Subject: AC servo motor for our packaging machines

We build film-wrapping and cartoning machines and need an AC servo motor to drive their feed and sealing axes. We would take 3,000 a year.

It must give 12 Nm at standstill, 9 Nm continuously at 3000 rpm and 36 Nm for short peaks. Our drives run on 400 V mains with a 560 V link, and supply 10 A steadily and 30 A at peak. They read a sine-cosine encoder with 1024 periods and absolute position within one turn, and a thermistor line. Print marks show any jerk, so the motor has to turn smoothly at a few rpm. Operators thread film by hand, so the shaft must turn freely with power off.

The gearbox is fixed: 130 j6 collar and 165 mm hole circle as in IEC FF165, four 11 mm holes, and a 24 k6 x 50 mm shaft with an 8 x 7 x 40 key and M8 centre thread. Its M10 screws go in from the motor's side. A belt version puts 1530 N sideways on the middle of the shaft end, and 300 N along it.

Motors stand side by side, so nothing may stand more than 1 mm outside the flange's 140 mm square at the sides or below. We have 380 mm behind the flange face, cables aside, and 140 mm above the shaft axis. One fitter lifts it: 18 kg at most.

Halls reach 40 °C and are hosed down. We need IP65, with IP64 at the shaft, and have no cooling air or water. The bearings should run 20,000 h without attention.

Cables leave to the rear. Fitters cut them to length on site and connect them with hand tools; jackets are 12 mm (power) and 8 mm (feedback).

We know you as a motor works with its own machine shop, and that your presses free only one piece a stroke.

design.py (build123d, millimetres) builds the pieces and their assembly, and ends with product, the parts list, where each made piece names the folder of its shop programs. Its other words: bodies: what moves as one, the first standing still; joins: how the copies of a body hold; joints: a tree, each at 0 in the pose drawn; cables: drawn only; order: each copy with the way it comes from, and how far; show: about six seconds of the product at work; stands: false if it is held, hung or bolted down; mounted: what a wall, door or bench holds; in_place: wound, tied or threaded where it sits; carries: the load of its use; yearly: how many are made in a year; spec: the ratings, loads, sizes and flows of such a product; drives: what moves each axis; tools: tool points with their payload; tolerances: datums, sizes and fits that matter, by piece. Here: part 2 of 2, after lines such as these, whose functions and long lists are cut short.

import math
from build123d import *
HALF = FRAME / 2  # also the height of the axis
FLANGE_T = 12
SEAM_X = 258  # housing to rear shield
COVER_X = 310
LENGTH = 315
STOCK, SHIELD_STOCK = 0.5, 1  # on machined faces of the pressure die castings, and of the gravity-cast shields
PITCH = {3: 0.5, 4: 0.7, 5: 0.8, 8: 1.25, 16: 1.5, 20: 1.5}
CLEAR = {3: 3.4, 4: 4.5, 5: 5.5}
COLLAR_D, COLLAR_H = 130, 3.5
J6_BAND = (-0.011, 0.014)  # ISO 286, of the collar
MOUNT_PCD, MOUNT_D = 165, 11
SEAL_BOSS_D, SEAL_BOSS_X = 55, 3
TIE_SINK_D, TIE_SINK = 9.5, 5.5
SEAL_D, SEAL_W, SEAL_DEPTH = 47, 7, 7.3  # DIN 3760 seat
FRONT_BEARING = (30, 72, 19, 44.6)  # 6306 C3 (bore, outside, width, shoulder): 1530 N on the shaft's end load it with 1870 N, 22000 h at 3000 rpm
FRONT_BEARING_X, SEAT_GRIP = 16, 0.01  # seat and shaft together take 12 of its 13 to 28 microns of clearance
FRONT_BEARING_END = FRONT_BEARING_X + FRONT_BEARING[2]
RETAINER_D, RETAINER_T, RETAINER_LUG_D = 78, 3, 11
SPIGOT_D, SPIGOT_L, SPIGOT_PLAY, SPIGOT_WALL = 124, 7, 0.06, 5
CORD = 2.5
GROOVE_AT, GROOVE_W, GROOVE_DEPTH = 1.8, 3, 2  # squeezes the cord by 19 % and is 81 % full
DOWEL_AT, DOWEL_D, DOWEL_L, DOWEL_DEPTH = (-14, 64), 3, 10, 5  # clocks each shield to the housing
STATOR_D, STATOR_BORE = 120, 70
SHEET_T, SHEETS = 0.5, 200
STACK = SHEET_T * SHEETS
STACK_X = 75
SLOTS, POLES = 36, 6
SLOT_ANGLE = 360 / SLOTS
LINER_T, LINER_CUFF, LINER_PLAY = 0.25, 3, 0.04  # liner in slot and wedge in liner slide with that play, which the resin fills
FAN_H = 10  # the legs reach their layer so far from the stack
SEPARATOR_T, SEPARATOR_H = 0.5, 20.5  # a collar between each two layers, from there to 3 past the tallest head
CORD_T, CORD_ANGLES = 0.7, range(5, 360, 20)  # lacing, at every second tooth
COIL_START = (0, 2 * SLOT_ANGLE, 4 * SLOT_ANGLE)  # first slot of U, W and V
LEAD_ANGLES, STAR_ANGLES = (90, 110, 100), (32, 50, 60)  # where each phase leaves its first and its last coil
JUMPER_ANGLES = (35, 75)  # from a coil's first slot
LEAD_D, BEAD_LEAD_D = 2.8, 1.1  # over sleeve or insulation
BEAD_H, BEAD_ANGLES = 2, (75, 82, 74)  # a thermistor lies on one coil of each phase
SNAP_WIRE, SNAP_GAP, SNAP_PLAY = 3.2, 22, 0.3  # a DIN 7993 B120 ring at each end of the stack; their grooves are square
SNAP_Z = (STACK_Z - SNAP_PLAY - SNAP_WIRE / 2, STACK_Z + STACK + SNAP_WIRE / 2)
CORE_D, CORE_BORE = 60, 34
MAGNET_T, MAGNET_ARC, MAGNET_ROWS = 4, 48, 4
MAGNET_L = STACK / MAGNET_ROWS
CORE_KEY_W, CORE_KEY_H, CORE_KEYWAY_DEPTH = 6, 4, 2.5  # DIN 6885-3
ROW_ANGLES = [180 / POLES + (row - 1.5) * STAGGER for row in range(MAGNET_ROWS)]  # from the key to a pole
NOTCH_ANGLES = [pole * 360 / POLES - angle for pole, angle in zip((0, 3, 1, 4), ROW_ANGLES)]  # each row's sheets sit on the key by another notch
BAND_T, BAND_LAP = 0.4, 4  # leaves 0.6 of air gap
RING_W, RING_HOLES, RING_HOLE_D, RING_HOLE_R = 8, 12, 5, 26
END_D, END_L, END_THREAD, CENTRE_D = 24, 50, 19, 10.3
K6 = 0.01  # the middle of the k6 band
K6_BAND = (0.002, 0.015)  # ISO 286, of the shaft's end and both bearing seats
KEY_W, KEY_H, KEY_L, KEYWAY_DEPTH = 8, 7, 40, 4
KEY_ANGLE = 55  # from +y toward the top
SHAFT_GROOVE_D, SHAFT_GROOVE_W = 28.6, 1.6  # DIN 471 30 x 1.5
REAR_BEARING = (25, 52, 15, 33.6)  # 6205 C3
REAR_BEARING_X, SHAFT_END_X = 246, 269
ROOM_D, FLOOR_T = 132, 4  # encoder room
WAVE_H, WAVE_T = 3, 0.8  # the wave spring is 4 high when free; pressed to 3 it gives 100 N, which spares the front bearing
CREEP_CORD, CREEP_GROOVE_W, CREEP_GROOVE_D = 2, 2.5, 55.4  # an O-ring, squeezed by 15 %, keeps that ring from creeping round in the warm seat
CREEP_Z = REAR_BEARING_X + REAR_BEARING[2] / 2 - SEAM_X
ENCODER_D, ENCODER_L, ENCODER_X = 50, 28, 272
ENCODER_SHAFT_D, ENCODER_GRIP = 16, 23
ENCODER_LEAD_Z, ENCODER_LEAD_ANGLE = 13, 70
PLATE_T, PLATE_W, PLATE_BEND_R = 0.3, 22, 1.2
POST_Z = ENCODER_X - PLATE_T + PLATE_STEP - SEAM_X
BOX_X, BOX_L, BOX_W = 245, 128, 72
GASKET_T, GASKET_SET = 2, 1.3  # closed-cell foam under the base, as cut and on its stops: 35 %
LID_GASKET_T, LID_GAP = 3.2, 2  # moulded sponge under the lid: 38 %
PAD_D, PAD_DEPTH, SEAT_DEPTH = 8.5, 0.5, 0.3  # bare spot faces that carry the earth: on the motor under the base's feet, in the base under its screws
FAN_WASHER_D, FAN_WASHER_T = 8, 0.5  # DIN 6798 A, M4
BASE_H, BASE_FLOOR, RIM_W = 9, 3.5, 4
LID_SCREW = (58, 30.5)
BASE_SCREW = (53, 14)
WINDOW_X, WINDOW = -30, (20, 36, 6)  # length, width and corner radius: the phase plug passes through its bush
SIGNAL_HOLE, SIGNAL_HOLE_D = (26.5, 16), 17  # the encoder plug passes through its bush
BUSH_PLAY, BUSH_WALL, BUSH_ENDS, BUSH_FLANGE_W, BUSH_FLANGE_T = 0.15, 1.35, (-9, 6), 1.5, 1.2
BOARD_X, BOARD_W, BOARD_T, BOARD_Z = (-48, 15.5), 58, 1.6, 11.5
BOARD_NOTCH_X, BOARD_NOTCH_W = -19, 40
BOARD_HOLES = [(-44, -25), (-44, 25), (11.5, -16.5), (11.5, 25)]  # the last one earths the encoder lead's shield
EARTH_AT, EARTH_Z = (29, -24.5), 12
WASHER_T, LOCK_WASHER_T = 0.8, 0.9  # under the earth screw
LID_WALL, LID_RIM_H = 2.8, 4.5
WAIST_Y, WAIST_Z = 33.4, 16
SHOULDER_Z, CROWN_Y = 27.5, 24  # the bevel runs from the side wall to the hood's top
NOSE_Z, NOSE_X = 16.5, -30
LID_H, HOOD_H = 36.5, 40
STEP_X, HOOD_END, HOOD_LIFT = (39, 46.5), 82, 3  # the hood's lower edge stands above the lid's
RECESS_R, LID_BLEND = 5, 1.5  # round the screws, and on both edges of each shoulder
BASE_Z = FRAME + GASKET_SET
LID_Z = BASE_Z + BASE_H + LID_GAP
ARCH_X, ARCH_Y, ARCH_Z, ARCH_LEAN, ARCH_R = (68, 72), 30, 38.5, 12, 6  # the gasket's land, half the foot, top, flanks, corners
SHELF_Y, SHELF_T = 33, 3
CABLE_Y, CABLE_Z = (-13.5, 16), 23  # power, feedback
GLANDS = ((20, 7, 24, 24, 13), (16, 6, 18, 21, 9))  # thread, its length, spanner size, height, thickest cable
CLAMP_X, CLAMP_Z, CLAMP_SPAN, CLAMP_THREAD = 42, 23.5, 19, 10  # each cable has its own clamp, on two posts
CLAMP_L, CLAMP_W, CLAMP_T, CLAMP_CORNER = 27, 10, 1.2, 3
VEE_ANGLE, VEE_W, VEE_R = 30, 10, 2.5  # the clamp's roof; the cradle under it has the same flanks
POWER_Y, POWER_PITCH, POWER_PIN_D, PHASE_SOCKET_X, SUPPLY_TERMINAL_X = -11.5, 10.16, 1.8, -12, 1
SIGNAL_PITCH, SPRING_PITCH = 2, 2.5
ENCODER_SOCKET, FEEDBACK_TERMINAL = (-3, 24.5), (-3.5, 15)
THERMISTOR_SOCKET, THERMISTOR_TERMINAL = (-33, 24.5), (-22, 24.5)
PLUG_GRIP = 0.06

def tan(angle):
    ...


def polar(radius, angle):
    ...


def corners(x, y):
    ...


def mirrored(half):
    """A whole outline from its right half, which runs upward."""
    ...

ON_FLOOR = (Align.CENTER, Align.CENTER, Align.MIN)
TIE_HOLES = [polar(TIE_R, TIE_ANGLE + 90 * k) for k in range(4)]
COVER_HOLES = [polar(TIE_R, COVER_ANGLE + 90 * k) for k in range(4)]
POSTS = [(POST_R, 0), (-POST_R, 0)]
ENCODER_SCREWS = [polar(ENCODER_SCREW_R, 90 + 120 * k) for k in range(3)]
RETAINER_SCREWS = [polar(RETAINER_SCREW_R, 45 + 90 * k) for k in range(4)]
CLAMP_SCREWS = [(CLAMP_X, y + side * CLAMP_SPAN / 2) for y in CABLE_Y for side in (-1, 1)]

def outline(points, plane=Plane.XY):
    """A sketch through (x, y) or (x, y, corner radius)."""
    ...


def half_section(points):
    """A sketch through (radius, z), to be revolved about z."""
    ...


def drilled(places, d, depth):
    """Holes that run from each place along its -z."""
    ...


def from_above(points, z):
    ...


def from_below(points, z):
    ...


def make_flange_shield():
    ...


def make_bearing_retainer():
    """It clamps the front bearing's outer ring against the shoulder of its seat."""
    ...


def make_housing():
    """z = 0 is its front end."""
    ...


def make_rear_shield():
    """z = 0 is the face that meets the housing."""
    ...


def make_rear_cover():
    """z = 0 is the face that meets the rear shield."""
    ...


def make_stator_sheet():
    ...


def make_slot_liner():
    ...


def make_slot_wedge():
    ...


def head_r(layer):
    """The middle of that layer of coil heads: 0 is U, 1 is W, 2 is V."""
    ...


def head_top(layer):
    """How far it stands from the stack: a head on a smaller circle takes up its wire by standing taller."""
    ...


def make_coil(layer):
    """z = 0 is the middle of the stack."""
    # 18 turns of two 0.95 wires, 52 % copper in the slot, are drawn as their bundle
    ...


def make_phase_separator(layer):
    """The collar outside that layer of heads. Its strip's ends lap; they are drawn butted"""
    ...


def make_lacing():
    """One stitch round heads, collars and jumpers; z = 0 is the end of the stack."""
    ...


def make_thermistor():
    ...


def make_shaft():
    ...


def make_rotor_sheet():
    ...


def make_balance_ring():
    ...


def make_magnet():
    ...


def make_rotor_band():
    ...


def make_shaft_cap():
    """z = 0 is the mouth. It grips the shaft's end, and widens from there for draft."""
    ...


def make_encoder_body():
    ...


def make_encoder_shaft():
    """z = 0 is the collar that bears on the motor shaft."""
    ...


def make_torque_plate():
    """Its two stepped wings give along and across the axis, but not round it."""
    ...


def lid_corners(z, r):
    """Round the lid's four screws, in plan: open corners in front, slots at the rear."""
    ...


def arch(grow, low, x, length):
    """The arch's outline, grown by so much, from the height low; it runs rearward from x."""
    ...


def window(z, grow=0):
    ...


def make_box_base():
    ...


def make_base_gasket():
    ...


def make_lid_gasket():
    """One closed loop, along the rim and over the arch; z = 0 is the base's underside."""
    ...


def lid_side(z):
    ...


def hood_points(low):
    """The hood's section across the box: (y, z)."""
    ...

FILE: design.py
def lid_room():
    """The hollow that the core forms from below: the box, the seat on the arch, and the hood, which is open below and behind."""
    front, (rear, hood), side, w = RIM_W - BOX_L / 2, ARCH_X, BOX_W / 2 - RIM_W, LID_WALL
    end, rise = HOOD_END + 1, BASE_H + LID_GAP
    with BuildPart() as shroud:
        extrude(outline([(hood, -1), (end, -1), (end, HOOD_H), (hood + 1.1, HOOD_H)], Plane.XZ), BOX_W, both=True)
        extrude(outline(mirrored([(BOX_W / 2 - w, -1), (BOX_W / 2 - w - 0.8, SHOULDER_Z - 1, 2), (CROWN_Y - 1.2, HOOD_H - w, 2)]), Plane.YZ), BOX_L, both=True, mode=Mode.INTERSECT)
        with BuildSketch(Plane.XY.offset(-1)):  # the hood's lower edge
            with Locations((LID_SCREW[0] + RECESS_R, SHELF_Y + 5), (LID_SCREW[0] + RECESS_R, -SHELF_Y - 5)):
                Rectangle(BOX_W / 2, 10, align=(Align.MIN, Align.CENTER))
            with Locations((hood, 0)):
                Rectangle(BOX_W / 2 - hood + LID_SCREW[0] + RECESS_R, BOX_W, align=(Align.MIN, Align.CENTER))
        extrude(amount=HOOD_LIFT + 1, taper=5)
    with BuildPart() as room:
        extrude(outline([(front, -1), (rear, -1), (rear - 1.1, HOOD_H - w), (STEP_X[1] + 0.6, HOOD_H - w), (STEP_X[0] + 0.6, LID_H - w),
                         (NOSE_X + 0.8, LID_H - w, 4), (front + 0.6, NOSE_Z - 1, 2)], Plane.XZ), BOX_W, both=True)
        extrude(outline(mirrored([(side, -1), (side - 0.3, LID_RIM_H), (WAIST_Y - w, WAIST_Z - 0.5), (WAIST_Y - w - 0.5, SHOULDER_Z + 1.5, 2), (CROWN_Y - 3, HOOD_H - 1)]), Plane.YZ),
                BOX_L, both=True, mode=Mode.INTERSECT)
        extrude(lid_corners(HOOD_H, RECESS_R + w + 1.3), HOOD_H + 1, dir=(0, 0, -1), taper=1.6, mode=Mode.SUBTRACT)
        for way in (1, -1):  # the wall from each rear recess to the arch
            wall = [(SHELF_Y - RIM_W + 0.5, -1), (BOX_W, -1), (BOX_W, HOOD_H), (CROWN_Y - 2.5, HOOD_H), (SHELF_Y - RIM_W + 0.2, rise)]
            extrude(outline([(way * y, z) for y, z in wall], Plane.YZ.offset(LID_SCREW[0])), BOX_W, dir=(1, 0, 0), mode=Mode.SUBTRACT)
        with Locations((0, 0, -rise)):
            add(arch(LID_GAP, rise - 1, rear - 1.5, hood - rear + 3))
        add(shroud.part)
    return room.part


def box_lid_casting():
    front, low = -BOX_L / 2, -STOCK
    with BuildPart() as casting:
        extrude(outline(hood_points(low), Plane.YZ), BOX_L, both=True)
        extrude(outline([(front, low), (HOOD_END, low), (HOOD_END - 0.7, HOOD_H + 1), (STEP_X[1] + 2, HOOD_H + 1), (STEP_X[0], LID_H, 3), (NOSE_X, LID_H, 4), (front + 0.4, NOSE_Z, 1.5)], Plane.XZ),
                BOX_W, both=True, mode=Mode.INTERSECT)
        for side in (1, -1):  # the waist between the screws
            waist = [(lid_side(LID_RIM_H), LID_RIM_H), (BOX_W, LID_RIM_H), (BOX_W, HOOD_H), (WAIST_Y - 0.45, HOOD_H), (WAIST_Y, WAIST_Z)]
            extrude(outline([(side * y, z) for y, z in waist], Plane.YZ.offset(LID_SCREW[0])), BOX_L, dir=(-1, 0, 0), mode=Mode.SUBTRACT)
        extrude(lid_corners(HOOD_H, RECESS_R + 0.7), HOOD_H - LID_RIM_H, dir=(0, 0, -1), taper=1.4, mode=Mode.SUBTRACT)
        ridges = casting.edges().filter_by(GeomType.LINE).filter_by_position(Axis.Z, SHOULDER_Z - RECESS_R, HOOD_H).filter_by_position(Axis.X, RECESS_R + 2 - LID_SCREW[0], STEP_X[0])
        fillet([edge for edge in ridges if abs(edge.center().Y) > CROWN_Y], LID_BLEND)
        add(lid_room(), mode=Mode.SUBTRACT)
    return casting.part


def make_box_lid():
    with BuildPart() as lid:
        add(box_lid_casting())
        split(bisect_by=Plane.XY, keep=Keep.TOP)
        drilled(from_below(corners(*LID_SCREW), 0), CLEAR[4], LID_RIM_H)
    return lid.part


def make_lead_bush():
    """Its flange is shut in between the motor and the box; it guards the encoder lead and locates the base."""
    seat, rim = SIGNAL_HOLE_D / 2 - BUSH_PLAY, SIGNAL_HOLE_D / 2 + BUSH_FLANGE_W
    bore, (low, high) = seat - BUSH_WALL, BUSH_ENDS
    with BuildPart() as bush:
        revolve(half_section([(bore, 0), (bore + 0.15, low, 0.5), (seat - 0.2, low), (seat, 0), (rim, 0), (rim, BUSH_FLANGE_T),
                              (seat, BUSH_FLANGE_T), (seat - 0.1, high), (bore + 0.12, high, 0.5)]), Axis.Z)
    return bush.part


def make_power_bush():
    """The same for the phase and thermistor leads."""
    with BuildPart() as bush:
        extrude(window(0, BUSH_FLANGE_W), BUSH_FLANGE_T)
        for end in BUSH_ENDS:
            way = (0, 0, math.copysign(1, end))
            extrude(window(0, -BUSH_PLAY), abs(end), dir=way, taper=1)
            extrude(window(0, -BUSH_PLAY - BUSH_WALL), abs(end), dir=way, taper=-1, mode=Mode.SUBTRACT)
        for face in (bush.faces().sort_by(Axis.Z)[0], bush.faces().sort_by(Axis.Z)[-1]):
            fillet(face.inner_wires()[0].edges(), 0.5)
    return bush.part


def make_shield_clamp():
    """A strap whose roof presses one cable's shield into its cradle; the gland holds the jacket."""
    t, foot, rise = CLAMP_T, VEE_W / 2, VEE_W / 2 * tan(VEE_ANGLE)
    under = [(CLAMP_L / 2, 0), (foot, 0, 2 * t)]
    over = [(foot + t * tan(VEE_ANGLE / 2), t, t), (CLAMP_L / 2, t)]
    points = [*under, (0, rise, VEE_R), *[(-p[0], *p[1:]) for p in (*reversed(under), *reversed(over))], (0, rise + t / math.cos(math.radians(VEE_ANGLE)), VEE_R + t), *over]
    with BuildPart() as clamp:
        extrude(outline(points, Plane.YZ), CLAMP_W / 2, both=True)
        fillet(clamp.edges().filter_by(Axis.Z).filter_by(lambda edge: abs(edge.center().Y) > CLAMP_SPAN / 2), CLAMP_CORNER)
        with GridLocations(0, CLAMP_SPAN, 1, 2):
            Hole(CLEAR[3] / 2)
    return clamp.part


def board_points():
    (front, rear), side, notch = BOARD_X, BOARD_W / 2, BOARD_NOTCH_W / 2
    return [(front, -side, 2), (rear, -side, 2), (rear, side, 2), (front, side, 2), (front, notch, 2), (BOARD_NOTCH_X, notch, 3), (BOARD_NOTCH_X, -notch, 3), (front, -notch, 2)]


def make_connection_board():
    with BuildPart() as board:
        extrude(outline(board_points()), BOARD_T, dir=(0, 0, 1))
        with Locations(*BOARD_HOLES):
            Hole(1.6)
        with Locations((PHASE_SOCKET_X, POWER_Y), (SUPPLY_TERMINAL_X, POWER_Y)):
            with GridLocations(0, POWER_PITCH, 1, 3):
                Hole(POWER_PIN_D / 2)
    return board.part


# ---------------------------------------------------------------- bought parts

def make_phase_socket():
    """Three poles, open upward, with a keyway in one wall."""
    with BuildPart() as socket:
        Box(10, 3 * POWER_PITCH + 2, 12, align=ON_FLOOR)
        with Locations((0, 0, 4)):
            Box(7, 3 * POWER_PITCH - 1, 8, align=ON_FLOOR, mode=Mode.SUBTRACT)
        with Locations((4, POWER_PITCH / 2, 4)):
            Box(2, 2, 8, align=ON_FLOOR, mode=Mode.SUBTRACT)
    return socket.part


def make_phase_plug():
    """Its leads come in from -x."""
    with BuildPart() as plug:
        with Locations((0, 0, 4)):
            Box(7, 3 * POWER_PITCH - 1 + PLUG_GRIP, 8, align=ON_FLOOR)
        with Locations((4, POWER_PITCH / 2, 4)):
            Box(2, 1.8, 8, align=ON_FLOOR)
        with Locations((0, 0, 12)):
            Box(12, 3 * POWER_PITCH, 12, align=ON_FLOOR)
        drilled(from_above([(0, k * POWER_PITCH) for k in (-1, 0, 1)], 24), 4.5, 2)
    return plug.part


def make_supply_terminal():
    """Three screw clamps, open toward +x."""
    with BuildPart() as block:
        extrude(outline([(-6, 0), (6, 0), (6, 12), (4, 19), (-4, 19), (-6, 12)], Plane.XZ), 1.5 * POWER_PITCH, both=True)
        drilled(from_above([(0, k * POWER_PITCH) for k in (-1, 0, 1)], 19), 5, 3)
        with Locations(*[(4, k * POWER_PITCH, 6) for k in (-1, 0, 1)]):
            Box(4, 5, 6, mode=Mode.SUBTRACT)
    return block.part


def make_signal_socket(columns, width):
    length = (columns + 1) * SIGNAL_PITCH
    with BuildPart() as socket:
        Box(length, width, 6, align=ON_FLOOR)
        with Locations((0, 0, 1.5)):
            Box(length - 1, width - 1, 5, align=ON_FLOOR, mode=Mode.SUBTRACT)
        with Locations((0, width / 2 - 0.25, 1.5)):
            Box(length - 4.5, 1, 5, align=ON_FLOOR, mode=Mode.SUBTRACT)  # keyway
    return socket.part


def make_signal_plug(columns, width):
    length = (columns + 1) * SIGNAL_PITCH
    with BuildPart() as plug:
        with Locations((0, 0, 1.5)):
            Box(length - 1 + PLUG_GRIP, width - 1, 4.5, align=ON_FLOOR)
        with Locations((0, width / 2 - 0.5, 1.5)):
            Box(length - 4.7, 1, 4.5, align=ON_FLOOR)
        with Locations((0, 0, 6)):
            Box(length, width, 2, align=ON_FLOOR)
    return plug.part


def make_spring_terminal(poles):
    """Cores are pushed in from above; each pole has a slot that frees it."""
    with BuildPart() as block:
        Box(poles * SPRING_PITCH + 0.5, 5, 10, align=ON_FLOOR)
        with GridLocations(SPRING_PITCH, 0, poles, 1):
            with Locations((0, 1, 10)):
                Hole(0.9, 4)
            with Locations((0, -1.3, 10)):
                Box(1.6, 1, 4, mode=Mode.SUBTRACT)
    return block.part


def make_inner_ring(bore, outside, width, shoulder):
    with BuildPart() as ring:
        revolve(half_section([(bore / 2, 0, 1), (shoulder / 2, 0), (shoulder / 2, width), (bore / 2, width, 1)]), Axis.Z)
        with Locations((0, 0, width / 2)):
            Torus((bore + outside) / 4, 0.15 * (outside - bore) + 0.02, mode=Mode.SUBTRACT)  # the raceway
    return ring.part


def make_outer_ring(bore, outside, width, shoulder):
    """With the balls and both shields."""
    inner, lip, r = shoulder / 2 + 0.05, outside / 2 - 4, outside / 2
    with BuildPart() as ring:
        revolve(half_section([(inner, 0.3), (lip, 0.3), (lip, 0), (r, 0, 1), (r, width, 1), (lip, width), (lip, width - 0.3), (inner, width - 0.3)]), Axis.Z)
        with Locations((0, 0, width / 2)):
            Torus((bore + outside) / 4, 0.15 * (outside - bore))
    return ring.part


def make_shaft_seal():
    """The air side lies on z = 0."""
    r, h, w = FRONT_BEARING[0] / 2, (SEAL_D - FRONT_BEARING[0]) / 2, SEAL_W
    ring = [(0.93, 0), (1, 0.1), (1, 0.9), (0.93, 1), (0.76, 1), (0.72, 0.95), (0.72, 0.28)]
    lip = [(0.3, 0.28), (0.25, 0.42), (0.3, 0.56), (0.4, 0.62), (0.4, 0.72), (0.3, 0.76), (0.36, 0.88), (0.3, 0.95), (0.23, 0.95), (0, 0.72), (0.205, 0.28), (0.22, 0)]
    with BuildPart() as seal:
        revolve(half_section([*[(r + a * h, b * w) for a, b in ring], *[(r + a * w, b * w) for a, b in lip]]), Axis.Z)
    return seal.part


def make_snap_ring():
    gap = math.degrees(2 * math.asin(SNAP_GAP / STATOR_D))
    with BuildPart() as ring:
        Torus(STATOR_D / 2, SNAP_WIRE / 2, major_angle=360 - gap, rotation=(0, 0, gap / 2))
    return ring.part


def make_shaft_circlip():
    t, lug, back, hole, wide, gap, inner = 1.5, 5, 3.5, 2, 4, 4.2, SHAFT_GROOVE_D / 2
    across = (gap + wide) / 2
    with BuildPart() as ring:
        with BuildSketch() as flat:
            with Locations((0, 0.2 * back)):
                Circle(inner + 0.8 * back)
            with Locations((-across, -0.6 * inner), (across, -0.6 * inner)):
                Rectangle(wide, inner + lug, align=(Align.CENTER, Align.MAX))
            Circle(inner + lug, mode=Mode.INTERSECT)
            Circle(inner, mode=Mode.SUBTRACT)
            Rectangle(gap, inner + 2 * lug, align=(Align.CENTER, Align.MAX), mode=Mode.SUBTRACT)
            fillet(flat.vertices(), 0.15 * back)
            down = math.sqrt((inner + lug - hole) ** 2 - across**2)
            with Locations((-across, -down), (across, -down)):
                Circle(hole / 2, mode=Mode.SUBTRACT)
        extrude(amount=t)
    return ring.part


def make_wave_spring():
    wave = (WAVE_H - WAVE_T) / 2
    rims = [Edge.make_spline([(*polar(d / 2, a), wave + wave * math.cos(math.radians(3 * a))) for a in range(0, 360, 10)], periodic=True) for d in (43.5, 51.6)]
    with BuildPart() as spring:
        extrude(Face.make_surface_from_curves(*rims), amount=WAVE_T, dir=(0, 0, 1))
    return spring.part


def make_o_ring(bore, cord=CORD):
    with BuildPart() as ring:
        Torus((bore + cord) / 2, cord / 2)
    return ring.part


def make_key(width, height, length):
    with BuildPart() as key:
        with BuildSketch():
            SlotOverall(length, width)
        extrude(amount=height)
        chamfer(key.edges().group_by(Axis.Z)[0] + key.edges().group_by(Axis.Z)[-1], 0.3)
    return key.part


def make_dowel():
    with BuildPart() as pin:
        Cylinder(DOWEL_D / 2, DOWEL_L, align=ON_FLOOR)
        chamfer(pin.edges().filter_by(GeomType.CIRCLE), 0.3)
    return pin.part


def make_cap_screw(d, length):
    head, key = {3: (5.5, 2.5), 4: (7, 3), 5: (8.5, 4)}[d]
    with BuildPart() as screw:
        revolve(half_section([(0, -length), (0.38 * d, -length), (d / 2, 0.12 * d - length), (d / 2, 0), (head / 2, 0), (head / 2, 0.9 * d), (head / 2 - 0.08 * d, d), (0, d)]), Axis.Z)
        with BuildSketch(Plane.XY.offset(d)):
            RegularPolygon(key / 2, 6, major_radius=False)
        extrude(amount=-0.55 * d, mode=Mode.SUBTRACT)
    return screw.part


def make_sunk_screw(d, length):
    with BuildPart() as screw:
        revolve(half_section([(0, -length), (0.4 * d, -length), (d / 2, 0.1 * d - length), (d / 2, -0.62 * d), (1.12 * d, 0), (0, 0)]), Axis.Z)
        with BuildSketch():
            RegularPolygon(1.25, 6, major_radius=False)
        extrude(amount=-0.44 * d, mode=Mode.SUBTRACT)
    return screw.part


def make_earth_washer():
    with BuildPart() as washer:
        Cylinder(4.5, WASHER_T, align=ON_FLOOR)
        Hole(2.15)
    return washer.part


def make_lock_washer():
    rim, section = 3.8, 1.5
    with BuildPart() as washer:
        Cylinder(rim, LOCK_WASHER_T, align=ON_FLOOR)
        Hole(rim - section)
        with Locations(Location((rim, 0, LOCK_WASHER_T / 2), (30, 0, 0))):
            Box(rim, 0.3, 4 * LOCK_WASHER_T, mode=Mode.SUBTRACT)
    return washer.part


def make_fan_washer():
    """Its teeth are drawn pressed flat."""
    with BuildPart() as washer:
        with BuildSketch():
            Circle(FAN_WASHER_D / 2)
            Circle(2.15, mode=Mode.SUBTRACT)
            with PolarLocations(FAN_WASHER_D / 2, 12):
                Rectangle(1.8, 0.3, mode=Mode.SUBTRACT)
        extrude(amount=FAN_WASHER_T)
    return washer.part


def make_gland(size, thread, spanner, height, cable):
    """Body and dome nut, shut by a transit disc until a cable is fitted; it seats on z = 0."""
    r, bore, body = size / 2, cable / 2 + 0.4, 0.24 * height
    with BuildPart() as gland:
        revolve(half_section([(bore, -thread), (r - 0.7, -thread), (r, 0.7 - thread), (r, 0), (0.48 * spanner, 0), (0.48 * spanner, height, 0.12 * spanner),
                              (bore, height), (bore, height - 2), (0, height - 2), (0, height - 4), (bore, height - 4)]), Axis.Z)
        for low, high in ((0, body), (body + 1, 0.64 * height)):
            with BuildSketch(Plane.XY.offset(low)):
                RegularPolygon(spanner / 2, 6, major_radius=False, rotation=30)
                Circle(bore, mode=Mode.SUBTRACT)
            extrude(amount=high - low)
    return gland.part


# ---------------------------------------------------------------- places

def on_axis(x, turn=0):
    """A round piece's place: its z along the motor's axis at x, its y up."""
    return Plane.YZ.location * Location((0, HALF, x), (0, 0, turn))


def on_rotor(x, turn=0):
    return on_axis(x, KEY_ANGLE + turn)


def in_box(x, y, z, turn=0):
    """From the middle of the base's underside."""
    return Location((BOX_X + x, y, BASE_Z + z), (0, 0, turn))


def axis_point(x, radius, angle):
    y, z = polar(radius, angle)
    return [x, y, HALF + z]


def head_x(layer):
    """The rear face of that layer of coil heads."""
    return STACK_END + head_top(layer)


def coil_ends(turn=0):
    """Places at both ends of the stack, each with its z away from it."""
    return [on_axis(STACK_X, turn) * Rot(180, 0, 0), on_axis(STACK_END, turn)]


STACK_END = STACK_X + STACK
ROW = SHEETS // MAGNET_ROWS
BOARD_TOP = BOARD_Z + BOARD_T
BUSH_BOTTOM = BUSH_ENDS[0] - GASKET_SET
SQUEEZE = (GASKET_T - GASKET_SET) / 2
BASE_SEAT = BASE_FLOOR - SEAT_DEPTH

if __name__ == "__main__":
    stator_sheet, rotor_sheet, liner, wedge, magnet = make_stator_sheet(), make_rotor_sheet(), make_slot_liner(), make_slot_wedge(), make_magnet()
    coil_u, coil_w, coil_v = (make_coil(layer) for layer in range(3))
    outer_separator, inner_separator, lacing = make_phase_separator(1), make_phase_separator(2), make_lacing()
    thermistor, balance_ring, dowel, snap_ring = make_thermistor(), make_balance_ring(), make_dowel(), make_snap_ring()
    spigot_ring, clamp, fan_washer = make_o_ring(SPIGOT_D - 2 * GROOVE_DEPTH), make_shield_clamp(), make_fan_washer()
    m5x20, m5x60, m4x12, m3x6, m3x10 = (make_cap_screw(*size) for size in ((5, 20), (5, 60), (4, 12), (3, 6), (3, 10)))
    cover_screw = make_sunk_screw(4, 12)
    flip, groove = Rot(180, 0, 0), GROOVE_AT + GROOVE_W / 2
    assembly = Compound(children=[
        on_axis(FLANGE_T) * make_housing(),  # Housing-1
        on_axis(0) * make_flange_shield(),  # Flange shield-1
        on_axis(SEAM_X) * make_rear_shield(),  # Rear shield-1
        on_axis(COVER_X) * make_rear_cover(),  # Rear cover-1
        *[on_axis(TIE_SINK) * Pos(*p) * flip * m5x20 for p in TIE_HOLES],  # Flange screw
        *[on_axis(COVER_X - TIE_SINK) * Pos(*p) * m5x60 for p in TIE_HOLES],  # Shield screw
        *[on_axis(LENGTH) * Pos(*p) * cover_screw for p in COVER_HOLES],  # Cover screw
        *[on_axis(x - DOWEL_L / 2) * Pos(*DOWEL_AT) * dowel for x in (FLANGE_T, SEAM_X)],  # Dowel
        *[on_axis(x) * spigot_ring for x in (FLANGE_T + groove, SEAM_X - groove)],  # Spigot O-ring
        on_axis(COVER_X - groove) * make_o_ring(ROOM_D - 2 * GROOVE_DEPTH),  # Cover O-ring-1
        *[on_axis(STACK_X + k * SHEET_T) * stator_sheet for k in range(SHEETS)],  # Stator sheet
        *[on_axis(FLANGE_T + z) * snap_ring for z in SNAP_Z],  # Snap ring
        *[on_axis(STACK_X - LINER_CUFF, k * SLOT_ANGLE) * liner for k in range(SLOTS)],  # Slot liner
        *[on_axis(STACK_X - LINER_CUFF, k * SLOT_ANGLE) * wedge for k in range(SLOTS)],  # Slot wedge
        *[on_axis(STACK_X + STACK / 2, COIL_START[0] + k * 360 / POLES) * coil_u for k in range(POLES)],  # Coil U
        *[on_axis(STACK_X + STACK / 2, COIL_START[1] + k * 360 / POLES) * coil_w for k in range(POLES)],  # Coil W
        *[on_axis(STACK_X + STACK / 2, COIL_START[2] + k * 360 / POLES) * coil_v for k in range(POLES)],  # Coil V
        *[end * Pos(0, 0, FAN_H) * outer_separator for end in coil_ends(-4 * SLOT_ANGLE)],  # Phase separator
        *[end * Pos(0, 0, FAN_H) * inner_separator for end in coil_ends(-4 * SLOT_ANGLE)],  # Inner separator
        *[on_axis(head_x(layer), angle) * Pos(head_r(layer), 0) * thermistor for layer, angle in enumerate(BEAD_ANGLES)],  # Thermistor
        *[end * lacing for angle in CORD_ANGLES for end in coil_ends(angle)],  # Lacing
        on_rotor(0) * make_shaft(),  # Shaft-1
        on_rotor(STACK_X + STACK / 2) * Pos(CORE_BORE / 2 - CORE_KEYWAY_DEPTH, 0) * Rot(0, 90, 0) * make_key(CORE_KEY_W, CORE_KEY_H, STACK),  # Core key-1
        *[on_rotor(STACK_X + k * SHEET_T, -NOTCH_ANGLES[k // ROW]) * rotor_sheet for k in range(SHEETS)],  # Rotor sheet
        *[on_rotor(x) * balance_ring for x in (STACK_X - RING_W, STACK_END)],  # Balance ring
        *[on_rotor(STACK_X + row * MAGNET_L, k * 360 / POLES + ROW_ANGLES[row]) * magnet for row in range(MAGNET_ROWS) for k in range(POLES)],  # Magnet
        on_rotor(STACK_X - BAND_LAP) * make_rotor_band(),  # Rotor band-1
        on_rotor(-END_L / 2) * Pos(END_D / 2 - KEYWAY_DEPTH, 0) * Rot(0, 90, 0) * make_key(KEY_W, KEY_H, KEY_L),  # Key-1
        on_rotor(0) * make_shaft_cap(),  # Shaft cap-1
        on_axis(FRONT_BEARING_X) * make_outer_ring(*FRONT_BEARING),  # Front bearing outer-1
        on_rotor(FRONT_BEARING_X) * make_inner_ring(*FRONT_BEARING),  # Front bearing inner-1
        on_axis(REAR_BEARING_X) * make_outer_ring(*REAR_BEARING),  # Rear bearing outer-1
        on_rotor(REAR_BEARING_X) * make_inner_ring(*REAR_BEARING),  # Rear bearing inner-1
        on_axis(FRONT_BEARING_END) * make_bearing_retainer(),  # Bearing retainer-1
        *[on_axis(FRONT_BEARING_END + RETAINER_T) * Pos(*p) * m4x12 for p in RETAINER_SCREWS],  # Retainer screw
        on_axis(SEAM_X + CREEP_Z) * make_o_ring(REAR_BEARING[1], CREEP_CORD),  # Bearing O-ring-1
        on_rotor(FRONT_BEARING_X - 1.5) * make_shaft_circlip(),  # Shaft circlip-1
        on_axis(REAR_BEARING_X + REAR_BEARING[2]) * make_wave_spring(),  # Wave spring-1
        on_axis(SEAL_BOSS_X + SEAL_DEPTH - SEAL_W) * make_shaft_seal(),  # Shaft seal-1
        on_axis(ENCODER_X) * make_encoder_body(),  # Encoder body-1
        on_rotor(SHAFT_END_X) * make_encoder_shaft(),  # Encoder shaft-1
        on_rotor(SHAFT_END_X + ENCODER_GRIP) * make_cap_screw(5, 40),  # Encoder screw-1
        on_axis(ENCODER_X - PLATE_T) * make_torque_plate(),  # Torque plate-1
        *[on_axis(ENCODER_X - PLATE_T) * Pos(*p) * flip * m3x6 for p in ENCODER_SCREWS],  # Plate screw
        *[on_axis(SEAM_X + POST_Z + PLATE_T) * Pos(*p) * m3x6 for p in POSTS],  # Wing screw
        in_box(0, 0, SQUEEZE - GASKET_T) * make_base_gasket(),  # Base gasket-1
        in_box(0, 0, 0) * make_box_base(),  # Box base-1
        *[in_box(*p, BASE_SEAT) * fan_washer for p in corners(*BASE_SCREW)],  # Base washer
        *[in_box(*p, BASE_SEAT + FAN_WASHER_T) * m4x12 for p in corners(*BASE_SCREW)],  # Base screw
        in_box(WINDOW_X, 0, -GASKET_SET) * make_power_bush(),  # Power bush-1
        in_box(*SIGNAL_HOLE, -GASKET_SET) * make_lead_bush(),  # Lead bush-1
        in_box(ARCH_X[1], CABLE_Y[0], CABLE_Z) * Plane.YZ.location * make_gland(*GLANDS[0]),  # Power gland-1
        in_box(ARCH_X[1], CABLE_Y[1], CABLE_Z) * Plane.YZ.location * make_gland(*GLANDS[1]),  # Feedback gland-1
        in_box(0, 0, BOARD_Z) * make_connection_board(),  # Connection board-1
        *[in_box(*p, BOARD_TOP) * m3x6 for p in BOARD_HOLES],  # Board screw
        in_box(PHASE_SOCKET_X, POWER_Y, BOARD_TOP) * make_phase_socket(),  # Phase socket-1
        in_box(PHASE_SOCKET_X, POWER_Y, BOARD_TOP) * make_phase_plug(),  # Phase plug-1
        in_box(SUPPLY_TERMINAL_X, POWER_Y, BOARD_TOP) * make_supply_terminal(),  # Supply terminal-1
        in_box(*ENCODER_SOCKET, BOARD_TOP) * make_signal_socket(5, 5),  # Encoder socket-1
        in_box(*ENCODER_SOCKET, BOARD_TOP) * make_signal_plug(5, 5),  # Encoder plug-1
        in_box(*FEEDBACK_TERMINAL, BOARD_TOP) * make_spring_terminal(8),  # Feedback terminal-1
        in_box(*THERMISTOR_SOCKET, BOARD_TOP) * make_signal_socket(2, 4.5),  # Thermistor socket-1
        in_box(*THERMISTOR_SOCKET, BOARD_TOP) * make_signal_plug(2, 4.5),  # Thermistor plug-1
        in_box(*THERMISTOR_TERMINAL, BOARD_TOP) * make_spring_terminal(2),  # Thermistor terminal-1
        *[in_box(CLAMP_X, y, CLAMP_Z) * clamp for y in CABLE_Y],  # Shield clamp
        *[in_box(*p, CLAMP_Z + CLAMP_T) * m3x10 for p in CLAMP_SCREWS],  # Clamp screw
        in_box(*EARTH_AT, EARTH_Z) * make_earth_washer(),  # Earth washer-1
        in_box(*EARTH_AT, EARTH_Z + WASHER_T) * make_lock_washer(),  # Lock washer-1
        in_box(*EARTH_AT, EARTH_Z + WASHER_T + LOCK_WASHER_T) * make_cap_screw(4, 8),  # Earth screw-1
        in_box(0, 0, 0) * make_lid_gasket(),  # Lid gasket-1
        Location((BOX_X, 0, LID_Z)) * make_box_lid(),  # Box lid-1
        *[Location((BOX_X + x, y, LID_Z + LID_RIM_H)) * fan_washer for x, y in corners(*LID_SCREW)],  # Lid washer
        *[Location((BOX_X + x, y, LID_Z + LID_RIM_H + FAN_WASHER_T)) * m4x12 for x, y in corners(*LID_SCREW)],  # Lid screw
    ])


def named(piece, count):
    return [f"{piece}-{k + 1}" for k in range(count)]


def made(folder, material, finish, **more):
    return {"folder": folder, "material": material, "finish": finish, **more}


def bought(name, material, finish, grams, **more):
    return {"bought": name, "material": material, "finish": finish, "grams": grams, **more}


def thread(size, start, end, male=False):
    return {"male": male, "d": size, "pitch": PITCH[size], "from": start, "to": end}


def fit(d, z, band, drawn=0):
    """A round face of that nominal size, held to an ISO band; it is drawn so much over the nominal."""
    return {"at": [0, 0, z], "d": d + drawn, "size": [round(limit - drawn, 3) for limit in band]}


def steps(copies, way, travel):
    return [{"put": [copy], "from": way, "travel": travel} for copy in copies]


def together(copies, way, travel):
    return {"put": copies, "from": way, "travel": travel}


FRONT, REAR, ABOVE, BELOW = [-1, 0, 0], [1, 0, 0], [0, 0, 1], [0, 0, -1]
BLACK = "#26272b paint"
STATOR_SHEETS, ROTOR_SHEETS = named("Stator sheet", SHEETS), named("Rotor sheet", SHEETS)
LINERS, WEDGES, MAGNETS = named("Slot liner", SLOTS), named("Slot wedge", SLOTS), named("Magnet", POLES * MAGNET_ROWS)
COILS = [named(f"Coil {phase}", POLES) for phase in "UWV"]
WIRE = "enamelled copper wire 2 x 0.95, grade 2, class F, 18 turns"
ENCODER = "sine-cosine encoder 50 mm, single-turn absolute, 1024 periods, 7 to 12 V 0.08 A, to 115 C"
# The bearings run hot, inside the sealed housing and behind the shaft seal: they have steel shields that don't rub, and a grease that ages slowly in heat
GREASE = "PFPE grease"
BEARINGS = f"ball bearing 6306-2Z C3 30 x 72 x 19, {GREASE}", f"ball bearing 6205-2Z C3 25 x 52 x 15, {GREASE}"
LACING = named("Lacing", 2 * len(CORD_ANGLES))
ON_BOARD = ["Phase socket-1", "Supply terminal-1", "Encoder socket-1", "Feedback terminal-1", "Thermistor socket-1", "Thermistor terminal-1"]


def coil_at(layer, angle):
    """The coil of that layer whose head lies there."""
    return COILS[layer][int((angle - COIL_START[layer]) % 360 * POLES / 360)]


def box_point(x, y, z):
    return [BOX_X + x, y, BASE_Z + z]


def cable(d, finish, *points):
    return {"d": d, "finish": finish, "through": [["frame", at, way] for at, way in points]}


def round_way(angle):
    return [0, *polar(1, angle + 90)]


def jumpers(layer):
    """The six coils of a phase lie in series, each the other way round from the last. Sleeved, the jumpers lie on their own heads, between the collars."""
    x, (start, end) = head_x(layer) + LEAD_D / 2, JUMPER_ANGLES
    return [cable(LEAD_D, "white plastic", *[(axis_point(x, head_r(layer), first + angle), round_way(first + angle)) for angle in (start, (start + end) / 2, end)])
            for first in (COIL_START[layer] + k * 360 / POLES for k in range(1, POLES))]


def on_head(layer, angles, lift=0, shift=0):
    """An end, as (x, radius, angle)."""
    return head_x(layer) + lift, head_r(layer) + shift, angles[layer]


def rise(end):
    """From an end straight back, nearly to the collars' edge."""
    x, radius, angle = end
    return [(axis_point(at, radius, angle), REAR) for at in (x, max(x + 1, STACK_END + FAN_H + SEPARATOR_H - 3))]


def link(d, finish, a, b, height):
    """A loop over the collars between two ends."""
    (start, _), (end, _) = rise(a)[1], rise(b)[1]
    top = [max(start[0], end[0]) + height, (start[1] + end[1]) / 2, (start[2] + end[2]) / 2]
    return cable(d, finish, *rise(a), (top, [0, end[1] - start[1], end[2] - start[2]]), *[(at, FRONT) for at, _ in reversed(rise(b))])


def phase_lead(layer, y, pole, finish):
    """From the first coil, up through the bush, into the side of the phase plug."""
    return cable(LEAD_D, finish, *rise(on_head(layer, LEAD_ANGLES)), (box_point(WINDOW_X - 1, y, -GASKET_SET - 3), ABOVE),
                 (box_point(WINDOW_X - 1, y, BASE_FLOOR + 1), ABOVE), (box_point(PHASE_SOCKET_X - 6, POWER_Y + pole * POWER_PITCH, BOARD_TOP + 18), REAR))

def thermistor_lead(layer, y, side):
    x, socket_y = THERMISTOR_SOCKET
    return cable(BEAD_LEAD_D, "blue plastic", *rise(on_head(layer, BEAD_ANGLES, BEAD_H, 1.5)),
                 (box_point(WINDOW_X - 3 + side, y, BUSH_BOTTOM), ABOVE), (box_point(WINDOW_X - 3 + side, y, BOARD_TOP + 8), ABOVE),
                 (box_point(x + side * SIGNAL_PITCH / 2, (y + socket_y) / 2, BOARD_TOP + 8 + (socket_y - y) / 2), [0, 1, 0]),
                 (box_point(x + side * SIGNAL_PITCH / 2, socket_y, BOARD_TOP + 8), BELOW))


CABLES = [
    phase_lead(0, -2, 1, "brown plastic"), phase_lead(2, -8.5, 0, "black plastic"), phase_lead(1, -14, -1, "grey plastic"),
    *jumpers(0), *jumpers(1), *jumpers(2),
    *[link(LEAD_D, "white plastic", on_head(layer, STAR_ANGLES), on_head(layer + 1, STAR_ANGLES), 12) for layer in (0, 1)],
    thermistor_lead(0, 13, -1), thermistor_lead(1, 8, 1),
    link(BEAD_LEAD_D, "blue plastic", on_head(0, BEAD_ANGLES, BEAD_H, -1.5), on_head(2, BEAD_ANGLES, BEAD_H, 1.5), 4.5),
    link(BEAD_LEAD_D, "blue plastic", on_head(2, BEAD_ANGLES, BEAD_H, -1.5), on_head(1, BEAD_ANGLES, BEAD_H, -1.5), 4.5),
    cable(4, "black plastic", (axis_point(ENCODER_X + ENCODER_LEAD_Z, ENCODER_D / 2 + 4, ENCODER_LEAD_ANGLE), [0, *polar(1, ENCODER_LEAD_ANGLE)]),
          (box_point(SIGNAL_HOLE[0] + 2, SIGNAL_HOLE[1] + 3, BUSH_BOTTOM - 4), ABOVE), (box_point(SIGNAL_HOLE[0] + 2, SIGNAL_HOLE[1] + 3, BASE_FLOOR + 1), ABOVE),
          (box_point(SIGNAL_HOLE[0] + 2, ENCODER_SOCKET[1] - 1, BOARD_TOP + 8), ABOVE),
          (box_point((SIGNAL_HOLE[0] + 2 + ENCODER_SOCKET[0]) / 2, ENCODER_SOCKET[1] - 1, BOARD_TOP + 23), FRONT), (box_point(*ENCODER_SOCKET, BOARD_TOP + 8), BELOW)),
]

product = {
    "name": "AC servo motor, 140 mm frame, 12 N m",
    "yearly": 3000,
    "pieces": {
        "Housing": made("housing", "aluminium 6063-T6", BLACK),
        "Flange shield": made("flange_shield", "aluminium A356", "aluminium"),
        "Rear shield": made("rear_shield", "aluminium A356", BLACK),
        "Rear cover": made("rear_cover", "aluminium A380", BLACK),
        "Stator sheet": made("stator_sheet", "electrical steel M400-50A", "grey steel"),
        "Slot liner": made("slot_liner", "PET", "#efe8d2 plastic"),
        "Slot wedge": made("slot_wedge", "PET", "#efe8d2 plastic"),
        "Phase separator": made("phase_separator", "PET", "#efe8d2 plastic"),
        "Inner separator": made("inner_separator", "PET", "#efe8d2 plastic"),
        "Bearing retainer": made("bearing_retainer", "structural steel S355", "zinc steel"),
        "Shaft": made("shaft", "steel C45", "bright steel"),
        "Rotor sheet": made("rotor_sheet", "electrical steel M400-50A", "grey steel"),
        "Balance ring": made("balance_ring", "aluminium 6061-T6", "aluminium"),
        "Shaft cap": made("shaft_cap", "LDPE", "#e3d62a plastic"),
        "Torque plate": made("torque_plate", "stainless spring steel 301", "stainless steel"),
        "Box base": made("box_base", "aluminium A380", BLACK),
        "Box lid": made("box_lid", "aluminium A380", BLACK),
        "Base gasket": made("base_gasket", "foam", "black rubber"),
        "Lid gasket": made("lid_gasket", "foam", "black rubber"),
        "Power bush": made("power_bush", "PA6 V0", "white plastic"),
        "Lead bush": made("lead_bush", "PA6 V0", "white plastic"),
        "Shield clamp": made("shield_clamp", "steel DC01", "zinc steel"),
        "Connection board": made("connection_board", "FR4", "green plastic"),
        **{f"Coil {phase}": bought(WIRE, "copper", "copper", 85) for phase in "UWV"},
        "Lacing": bought("polyester lacing cord 0.7, class F", "polyester", "white fabric", 0.05),
        "Thermistor": bought("PTC thermistor DIN 44081, 130 C", "ceramic", "blue plastic", 0.2),
        "Magnet": bought("arc magnet NdFeB N38SH 68 x 60 x 25, 48 degrees", "neodymium", "nickel", 20),
        "Rotor band": bought("glass fibre banding tape 0.2 x 10, two layers", "glass fibre", "#d8d2a8 plastic", 17),
        "Key": bought("parallel key DIN6885 A 8 x 7 x 40, steel C45", "steel C45", "bright steel", 17),
        "Core key": bought("low parallel key DIN 6885-3 A 6 x 4 x 100, steel C45", "steel C45", "bright steel", 18.5),
        "Front bearing outer": bought(BEARINGS[0], "bearing steel", "bright steel", 240),
        "Front bearing inner": bought(BEARINGS[0], "bearing steel", "bright steel", 110),
        "Rear bearing outer": bought(BEARINGS[1], "bearing steel", "bright steel", 90),
        "Rear bearing inner": bought(BEARINGS[1], "bearing steel", "bright steel", 40),
        "Snap ring": bought("round wire snap ring DIN 7993 B120, in a bore 120, wire 3.2", "spring steel", "steel, oiled", 22),
        "Shaft circlip": bought("shaft circlip DIN 471 30 x 1.5, groove 28.6 x 1.6", "spring steel", "blackened spring steel", 3.2),
        "Wave spring": bought(f"wave spring washer for bearing 6205, 51.6 x 43.5 x {WAVE_T}, 4 high, 100 N at {WAVE_H}", "spring steel", "bright steel", 3.8, flexible=True),
        "Shaft seal": bought("rotary shaft seal 30 x 47 x 7, type A, FKM", "rubber FKM", "#3a2c24 rubber", 16),
        "Spigot O-ring": {"bought": f"ORING {SPIGOT_D - 2 * GROOVE_DEPTH}x{CORD}"},
        "Cover O-ring": {"bought": f"ORING {ROOM_D - 2 * GROOVE_DEPTH}x{CORD}"},
        "Bearing O-ring": {"bought": f"ORING {REAR_BEARING[1]}x{CREEP_CORD}"},
        "Encoder body": bought(ENCODER, "aluminium", "#9aa0a6 paint", 110, threads=[thread(3, [x, y, 0], [x, y, 7]) for x, y in ENCODER_SCREWS]),
        "Encoder shaft": bought(ENCODER, "stainless steel", "bright steel", 35),
        "Power gland": bought("nickel-plated gland M20 x 1.5 with O-ring and transit disc, for cable 7 to 13 mm, IP68", "brass", "nickel-plated", 47, threads=[thread(GLANDS[0][0], [0, 0, 0], [0, 0, -GLANDS[0][1]], True)]),
        "Feedback gland": bought("nickel-plated gland M16 x 1.5 with O-ring and transit disc, for cable 5 to 9 mm, IP68", "brass", "nickel-plated", 26, threads=[thread(GLANDS[1][0], [0, 0, 0], [0, 0, -GLANDS[1][1]], True)]),
        "Phase socket": bought("keyed board socket, 3 poles, 10.16 mm, 1000 V 41 A", "PA66", "green plastic", 12),
        "Phase plug": bought("keyed screw plug, 3 poles, 10.16 mm, 1000 V 41 A", "PA66", "green plastic", 20),
        "Supply terminal": bought("terminal block, 3 poles, pcb 10.16 mm, 6 mm2, 1000 V 41 A", "PA66", "green plastic", 18),
        "Encoder socket": bought("board socket JST PHD, 2 x 5 poles, 250 V 3 A", "PA66", "white plastic", 0.5),
        "Encoder plug": bought("crimp plug JST PHD, 2 x 5 poles, 250 V 3 A", "PA66", "white plastic", 0.5),
        "Feedback terminal": bought("push-in board terminal, 8 poles, 2.5 mm, upright, 160 V 6 A", "LCP", "black plastic", 2.4),
        "Thermistor terminal": bought("push-in board terminal, 2 poles, 2.5 mm, upright, 160 V 6 A", "LCP", "black plastic", 0.6),
        "Thermistor socket": bought("board socket JST PH, 2 poles, 100 V 2 A", "PA66", "white plastic", 0.2),
        "Thermistor plug": bought("crimp plug JST PH, 2 poles, 100 V 2 A", "PA66", "white plastic", 0.2),
        "Dowel": {"bought": f"ISO2338 {DOWEL_D}x{DOWEL_L}"},
        # screws that carry the earth (base, lid, earth and board screws) are bare; the others have a locking patch on the thread
        "Flange screw": {"bought": "ISO4762 M5x20", "finish": "zinc steel"},
        "Shield screw": {"bought": "ISO4762 M5x60", "finish": "zinc steel"},
        "Cover screw": {"bought": "ISO10642 M4x12", "finish": "zinc steel"},
        "Encoder screw": {"bought": "ISO4762 M5x40"},
        **{name: {"bought": "ISO4762 M3x6", "finish": "zinc steel"} for name in ("Plate screw", "Wing screw", "Board screw")},
        "Clamp screw": {"bought": "ISO4762 M3x10", "finish": "zinc steel"},
        **{name: {"bought": "ISO4762 M4x12", "finish": "zinc steel"} for name in ("Retainer screw", "Base screw", "Lid screw")},
        **{name: bought("serrated lock washer M4, DIN 6798 A, 4.3 x 8 x 0.5", "spring steel", "zinc steel", 0.14) for name in ("Base washer", "Lid washer")},
        "Earth screw": {"bought": "ISO4762 M4x8", "finish": "zinc steel"},
        "Earth washer": {"bought": "ISO7089 M4", "finish": "zinc steel"},
        "Lock washer": bought("spring lock washer M4, DIN 127 B, 4.1 x 7.6 x 0.9", "zinc steel", "zinc steel", 0.19),
    },
    "bodies": {
        "frame": ["Housing-1"],
        "rotor": ["Shaft-1", *ROTOR_SHEETS, *MAGNETS, *named("Balance ring", 2), "Rotor band-1", "Key-1", "Core key-1", "Shaft cap-1", "Shaft circlip-1",
                  "Front bearing inner-1", "Rear bearing inner-1", "Encoder shaft-1", "Encoder screw-1"],
    },
    "joins": [
        # the sheets are bonded by their baking varnish; both stacks are keyed and shrunk hot, not pressed
        *[[a, b, "glue"] for stack in (STATOR_SHEETS, ROTOR_SHEETS) for a, b in zip(stack, stack[1:])],
        *[[sheet, "Housing-1", "press"] for sheet in STATOR_SHEETS],
        *[[piece, "Shaft-1", "press"] for piece in (*ROTOR_SHEETS, *named("Balance ring", 2), "Front bearing inner-1", "Rear bearing inner-1", "Key-1", "Core key-1")],
        ["Shaft cap-1", "Shaft-1", "press"],
        # the impregnating resin
        *[[liner, STATOR_SHEETS[0], "glue"] for liner in LINERS],
        *[[wedge, liner, "glue"] for wedge, liner in zip(WEDGES, LINERS)],
        *[[coil, LINERS[2 * layer + POLES * k], "glue"] for layer, phase in enumerate(COILS) for k, coil in enumerate(phase)],
        *[[collar, COILS[1][0], "glue"] for collar in (*named("Phase separator", 2), *named("Inner separator", 2))],
        *[[bead, coil_at(layer, BEAD_ANGLES[layer]), "glue"] for layer, bead in enumerate(named("Thermistor", 3))],
        *[[stitch, coil_at(0, CORD_ANGLES[k // 2]), "tie"] for k, stitch in enumerate(LACING)],
        *[[magnet, ROTOR_SHEETS[k // POLES * ROW + ROW // 2], "glue"] for k, magnet in enumerate(MAGNETS)],
        *[["Rotor band-1", piece, "glue"] for piece in ("Magnet-1", *named("Balance ring", 2))],
        ["Front bearing outer-1", "Flange shield-1", "press"], ["Shaft seal-1", "Flange shield-1", "press"],
        *[[ring, "Housing-1", "snap"] for ring in named("Snap ring", 2)], ["Shaft circlip-1", "Shaft-1", "snap"],
        *[[pin, "Housing-1", "press"] for pin in named("Dowel", 2)],
        *[[part, "Connection board-1", "solder"] for part in ON_BOARD],
        *[[f"{kind} plug-1", f"{kind} socket-1", "press"] for kind in ("Phase", "Encoder", "Thermistor")],  # they latch as sold
    ],
    "joints": [{"name": "shaft", "type": "hinge", "on": "frame", "moves": "rotor", "at": [0, 0, HALF], "axis": [1, 0, 0]}],
    # 108 turns a phase on 70 x 100 mm of bore at 0.85 T give 1.53 N m/A: 12 N m at 7.8 A, 36 N m at 24 A, 278 V at 3000 rpm
    "drives": [{"joint": "shaft", "by": [STATOR_SHEETS[ROW + 1], MAGNETS[POLES]], "rated": 12, "peak": 36, "speed": 3000 * 6, "brake": False}],
    "tools": [{"on": "Shaft-1", "at": [-END_L / 2, 0, HALF], "payload_kg": 156}],  # not a mass that it lifts but 1530 N across the shaft's end
    # Supplies, all from the drive in its cabinet, which also holds the fuses, the current limit and the stop circuit; its two cables end in the terminal box:
    #   power, 3 x 400 V from a 560 V link, 7.8 A and 24 A peak: supply terminal - board - phase plug - leads U, V, W (2.5 mm2) - star point
    #   encoder, 8 V 0.08 A, with sine, cosine and data pairs: feedback terminal - board - encoder plug - shielded eight-core lead, its shield earthed at a board screw
    #   thermistor input, 2.5 V 1 mA: thermistor terminal - board - thermistor plug - three beads in series
    #   protective earth: earth screw - box base - four bare feet, and four screws on serrated washers - housing and rear shield; the lid likewise
    #   each cable's jacket is held by its gland and its shield earthed by its own clamp. No brake, no fan.
    "cables": CABLES,
    "order": [
        {"group": "stator", "steps": [
            *steps(STATOR_SHEETS, REAR, 2 * SHEET_T),
            together(LINERS, REAR, 110),
            together(WEDGES, REAR, 110),  # the inserting machine pushes them in behind their coils, in the same stroke
            {"put": COILS[0], "in_place": "wound"},  # coils are wound on a former and drawn in through the slot mouths
            together(["Phase separator-1"], FRONT, 25), together(["Phase separator-2"], REAR, 25),
            {"put": COILS[1], "in_place": "wound"},
            together(["Inner separator-1"], FRONT, 25), together(["Inner separator-2"], REAR, 25),
            {"put": COILS[2], "in_place": "wound"},
            together(named("Thermistor", 3), REAR, 30),
            {"put": LACING, "in_place": "tied"}]},  # then it is impregnated, given its two plugs and tested
        {"group": "rotor core", "steps": steps(ROTOR_SHEETS, REAR, 2 * SHEET_T)},  # stacked and baked before it goes on the shaft
        {"group": "rotor", "steps": [
            {"put": ["Shaft-1"]},
            together(["Balance ring-1"], REAR, 210),
            together(["Core key-1"], [0, *polar(1, KEY_ANGLE)], 10),
            together(["@rotor core"], REAR, 210),
            # each is laid between two lands; they are magnetised after banding
            *[together([magnet], [0, *polar(1, KEY_ANGLE + ROW_ANGLES[k // POLES] + k * 360 / POLES)], 10) for k, magnet in enumerate(MAGNETS)],
            together(["Balance ring-2"], REAR, 110),
            {"put": ["Rotor band-1"], "in_place": "wound"},
            together(["Rear bearing inner-1", "Rear bearing outer-1"], REAR, 30)]},
        {"group": "drive end", "steps": [
            {"put": ["Flange shield-1"]},
            together(["Front bearing outer-1", "Front bearing inner-1"], REAR, 30),
            together(["Bearing retainer-1"], REAR, 15),
            together(named("Retainer screw", 4), REAR, 15),
            together(["@rotor"], REAR, 100),
            together(["Shaft circlip-1"], FRONT, 70),
            together(["Shaft seal-1"], FRONT, 65),
            together(["Spigot O-ring-1"], REAR, 260)]},
        {"group": "rear end", "steps": [{"put": ["Rear shield-1"]}, together(["Spigot O-ring-2", "Wave spring-1"], FRONT, 25), together(["Bearing O-ring-1"], FRONT, 15)]},
        {"group": "encoder", "steps": [
            {"put": ["Encoder body-1", "Encoder shaft-1"]},
            together(["Torque plate-1"], FRONT, 25),
            together(named("Plate screw", 3), FRONT, 15)]},
        {"group": "cover", "steps": [{"put": ["Rear cover-1"]}, together(["Cover O-ring-1"], FRONT, 10)]},
        {"group": "board", "steps": [
            {"put": ["Connection board-1"]},
            together(ON_BOARD, ABOVE, 10)]},
        {"group": "base", "steps": [{"put": ["Box base-1"]}, *steps(["Power gland-1", "Feedback gland-1"], REAR, 10)]},
        {"put": ["Housing-1"]},
        together(["Snap ring-2"], REAR, 90),
        together(["@stator"], FRONT, 200),  # the housing is at 160 C
        together(["Snap ring-1"], FRONT, 70),
        together(["Power bush-1"], ABOVE, 15),  # the stator's plugs are handed up through it from the open rear end
        together(["Dowel-1"], FRONT, 10), together(["Dowel-2"], REAR, 10),
        together(["@rear end"], REAR, 30),
        together(named("Shield screw", 4), REAR, 65),
        # The magnets pull sideways with up to 600 N, so the rotor goes in on a press, between centres: the ram holds the shaft's end,
        # and a mandrel that runs in a bush in the rear shield's throat holds the encoder's seat.
        together(["@drive end"], FRONT, 265),
        together(named("Flange screw", 4), FRONT, 25),
        together(["@encoder"], REAR, 55),
        together(["Encoder screw-1", *named("Wing screw", 2)], REAR, 60),
        together(["Lead bush-1"], ABOVE, 15),  # it, the gasket and the base pass over the plugs
        together(["Base gasket-1"], ABOVE, 10),
        together(["@base"], ABOVE, 10),
        together(named("Base washer", 4), ABOVE, 40),
        together(named("Base screw", 4), ABOVE, 40),
        together(["@board"], ABOVE, 25),
        together(named("Board screw", 4), ABOVE, 30),
        together(["Phase plug-1", "Encoder plug-1", "Thermistor plug-1", "Earth washer-1", *named("Shield clamp", 2)], ABOVE, 25),
        together(["Lock washer-1"], ABOVE, 25),
        together(["Earth screw-1", *named("Clamp screw", 4)], ABOVE, 35),
        together(["@cover"], REAR, 15),
        together(named("Cover screw", 4), REAR, 30),
        together(["Lid gasket-1"], ABOVE, 35),
        together(["Box lid-1"], ABOVE, 35),
        together(named("Lid washer", 4), ABOVE, 50),
        together(named("Lid screw", 4), ABOVE, 50),
        together(["Key-1"], [0, *polar(1, KEY_ANGLE)], 10),
        together(["Shaft cap-1"], FRONT, 55),
    ],
    "show": [
        {"move": {"shaft": 120}, "seconds": 0.6}, {"move": {"shaft": 240}, "seconds": 0.6}, {"move": {"shaft": 360}, "seconds": 0.6},
        {"move": {"shaft": 0}, "seconds": 1.2}, {"move": {"shaft": 1440}, "seconds": 3, "steady": True}],
    "tolerances": {
        "Shaft": {"features": [fit(END_D, -END_L / 2, K6_BAND, K6),
                               *[fit(bore, x + width / 2, K6_BAND, K6) for (bore, _, width, _), x in ((FRONT_BEARING, FRONT_BEARING_X), (REAR_BEARING, REAR_BEARING_X))]]},
        "Flange shield": {"features": [fit(COLLAR_D, -COLLAR_H / 2, J6_BAND)]},
    },
    "stands": False,
    "mounted": ["Flange shield-1"],
    "carries": [{"on": ["Shaft-1"], "newtons": 1530}],
    "spec": {
        "grams": 14000,
        "volts": 400, "watts": 2800, "ip": 65,  # IP64 at the shaft seal
        "mates": [["Flange shield-1", f"PCD {MOUNT_PCD}"], ["Shaft-1", "M8"]],
        "loads": [{"joint": "shaft", "newton_metres": 36}, {"on": "Shaft-1", "newtons": 300, "way": REAR, "at": [-END_L, 0, HALF]}],
    },
}
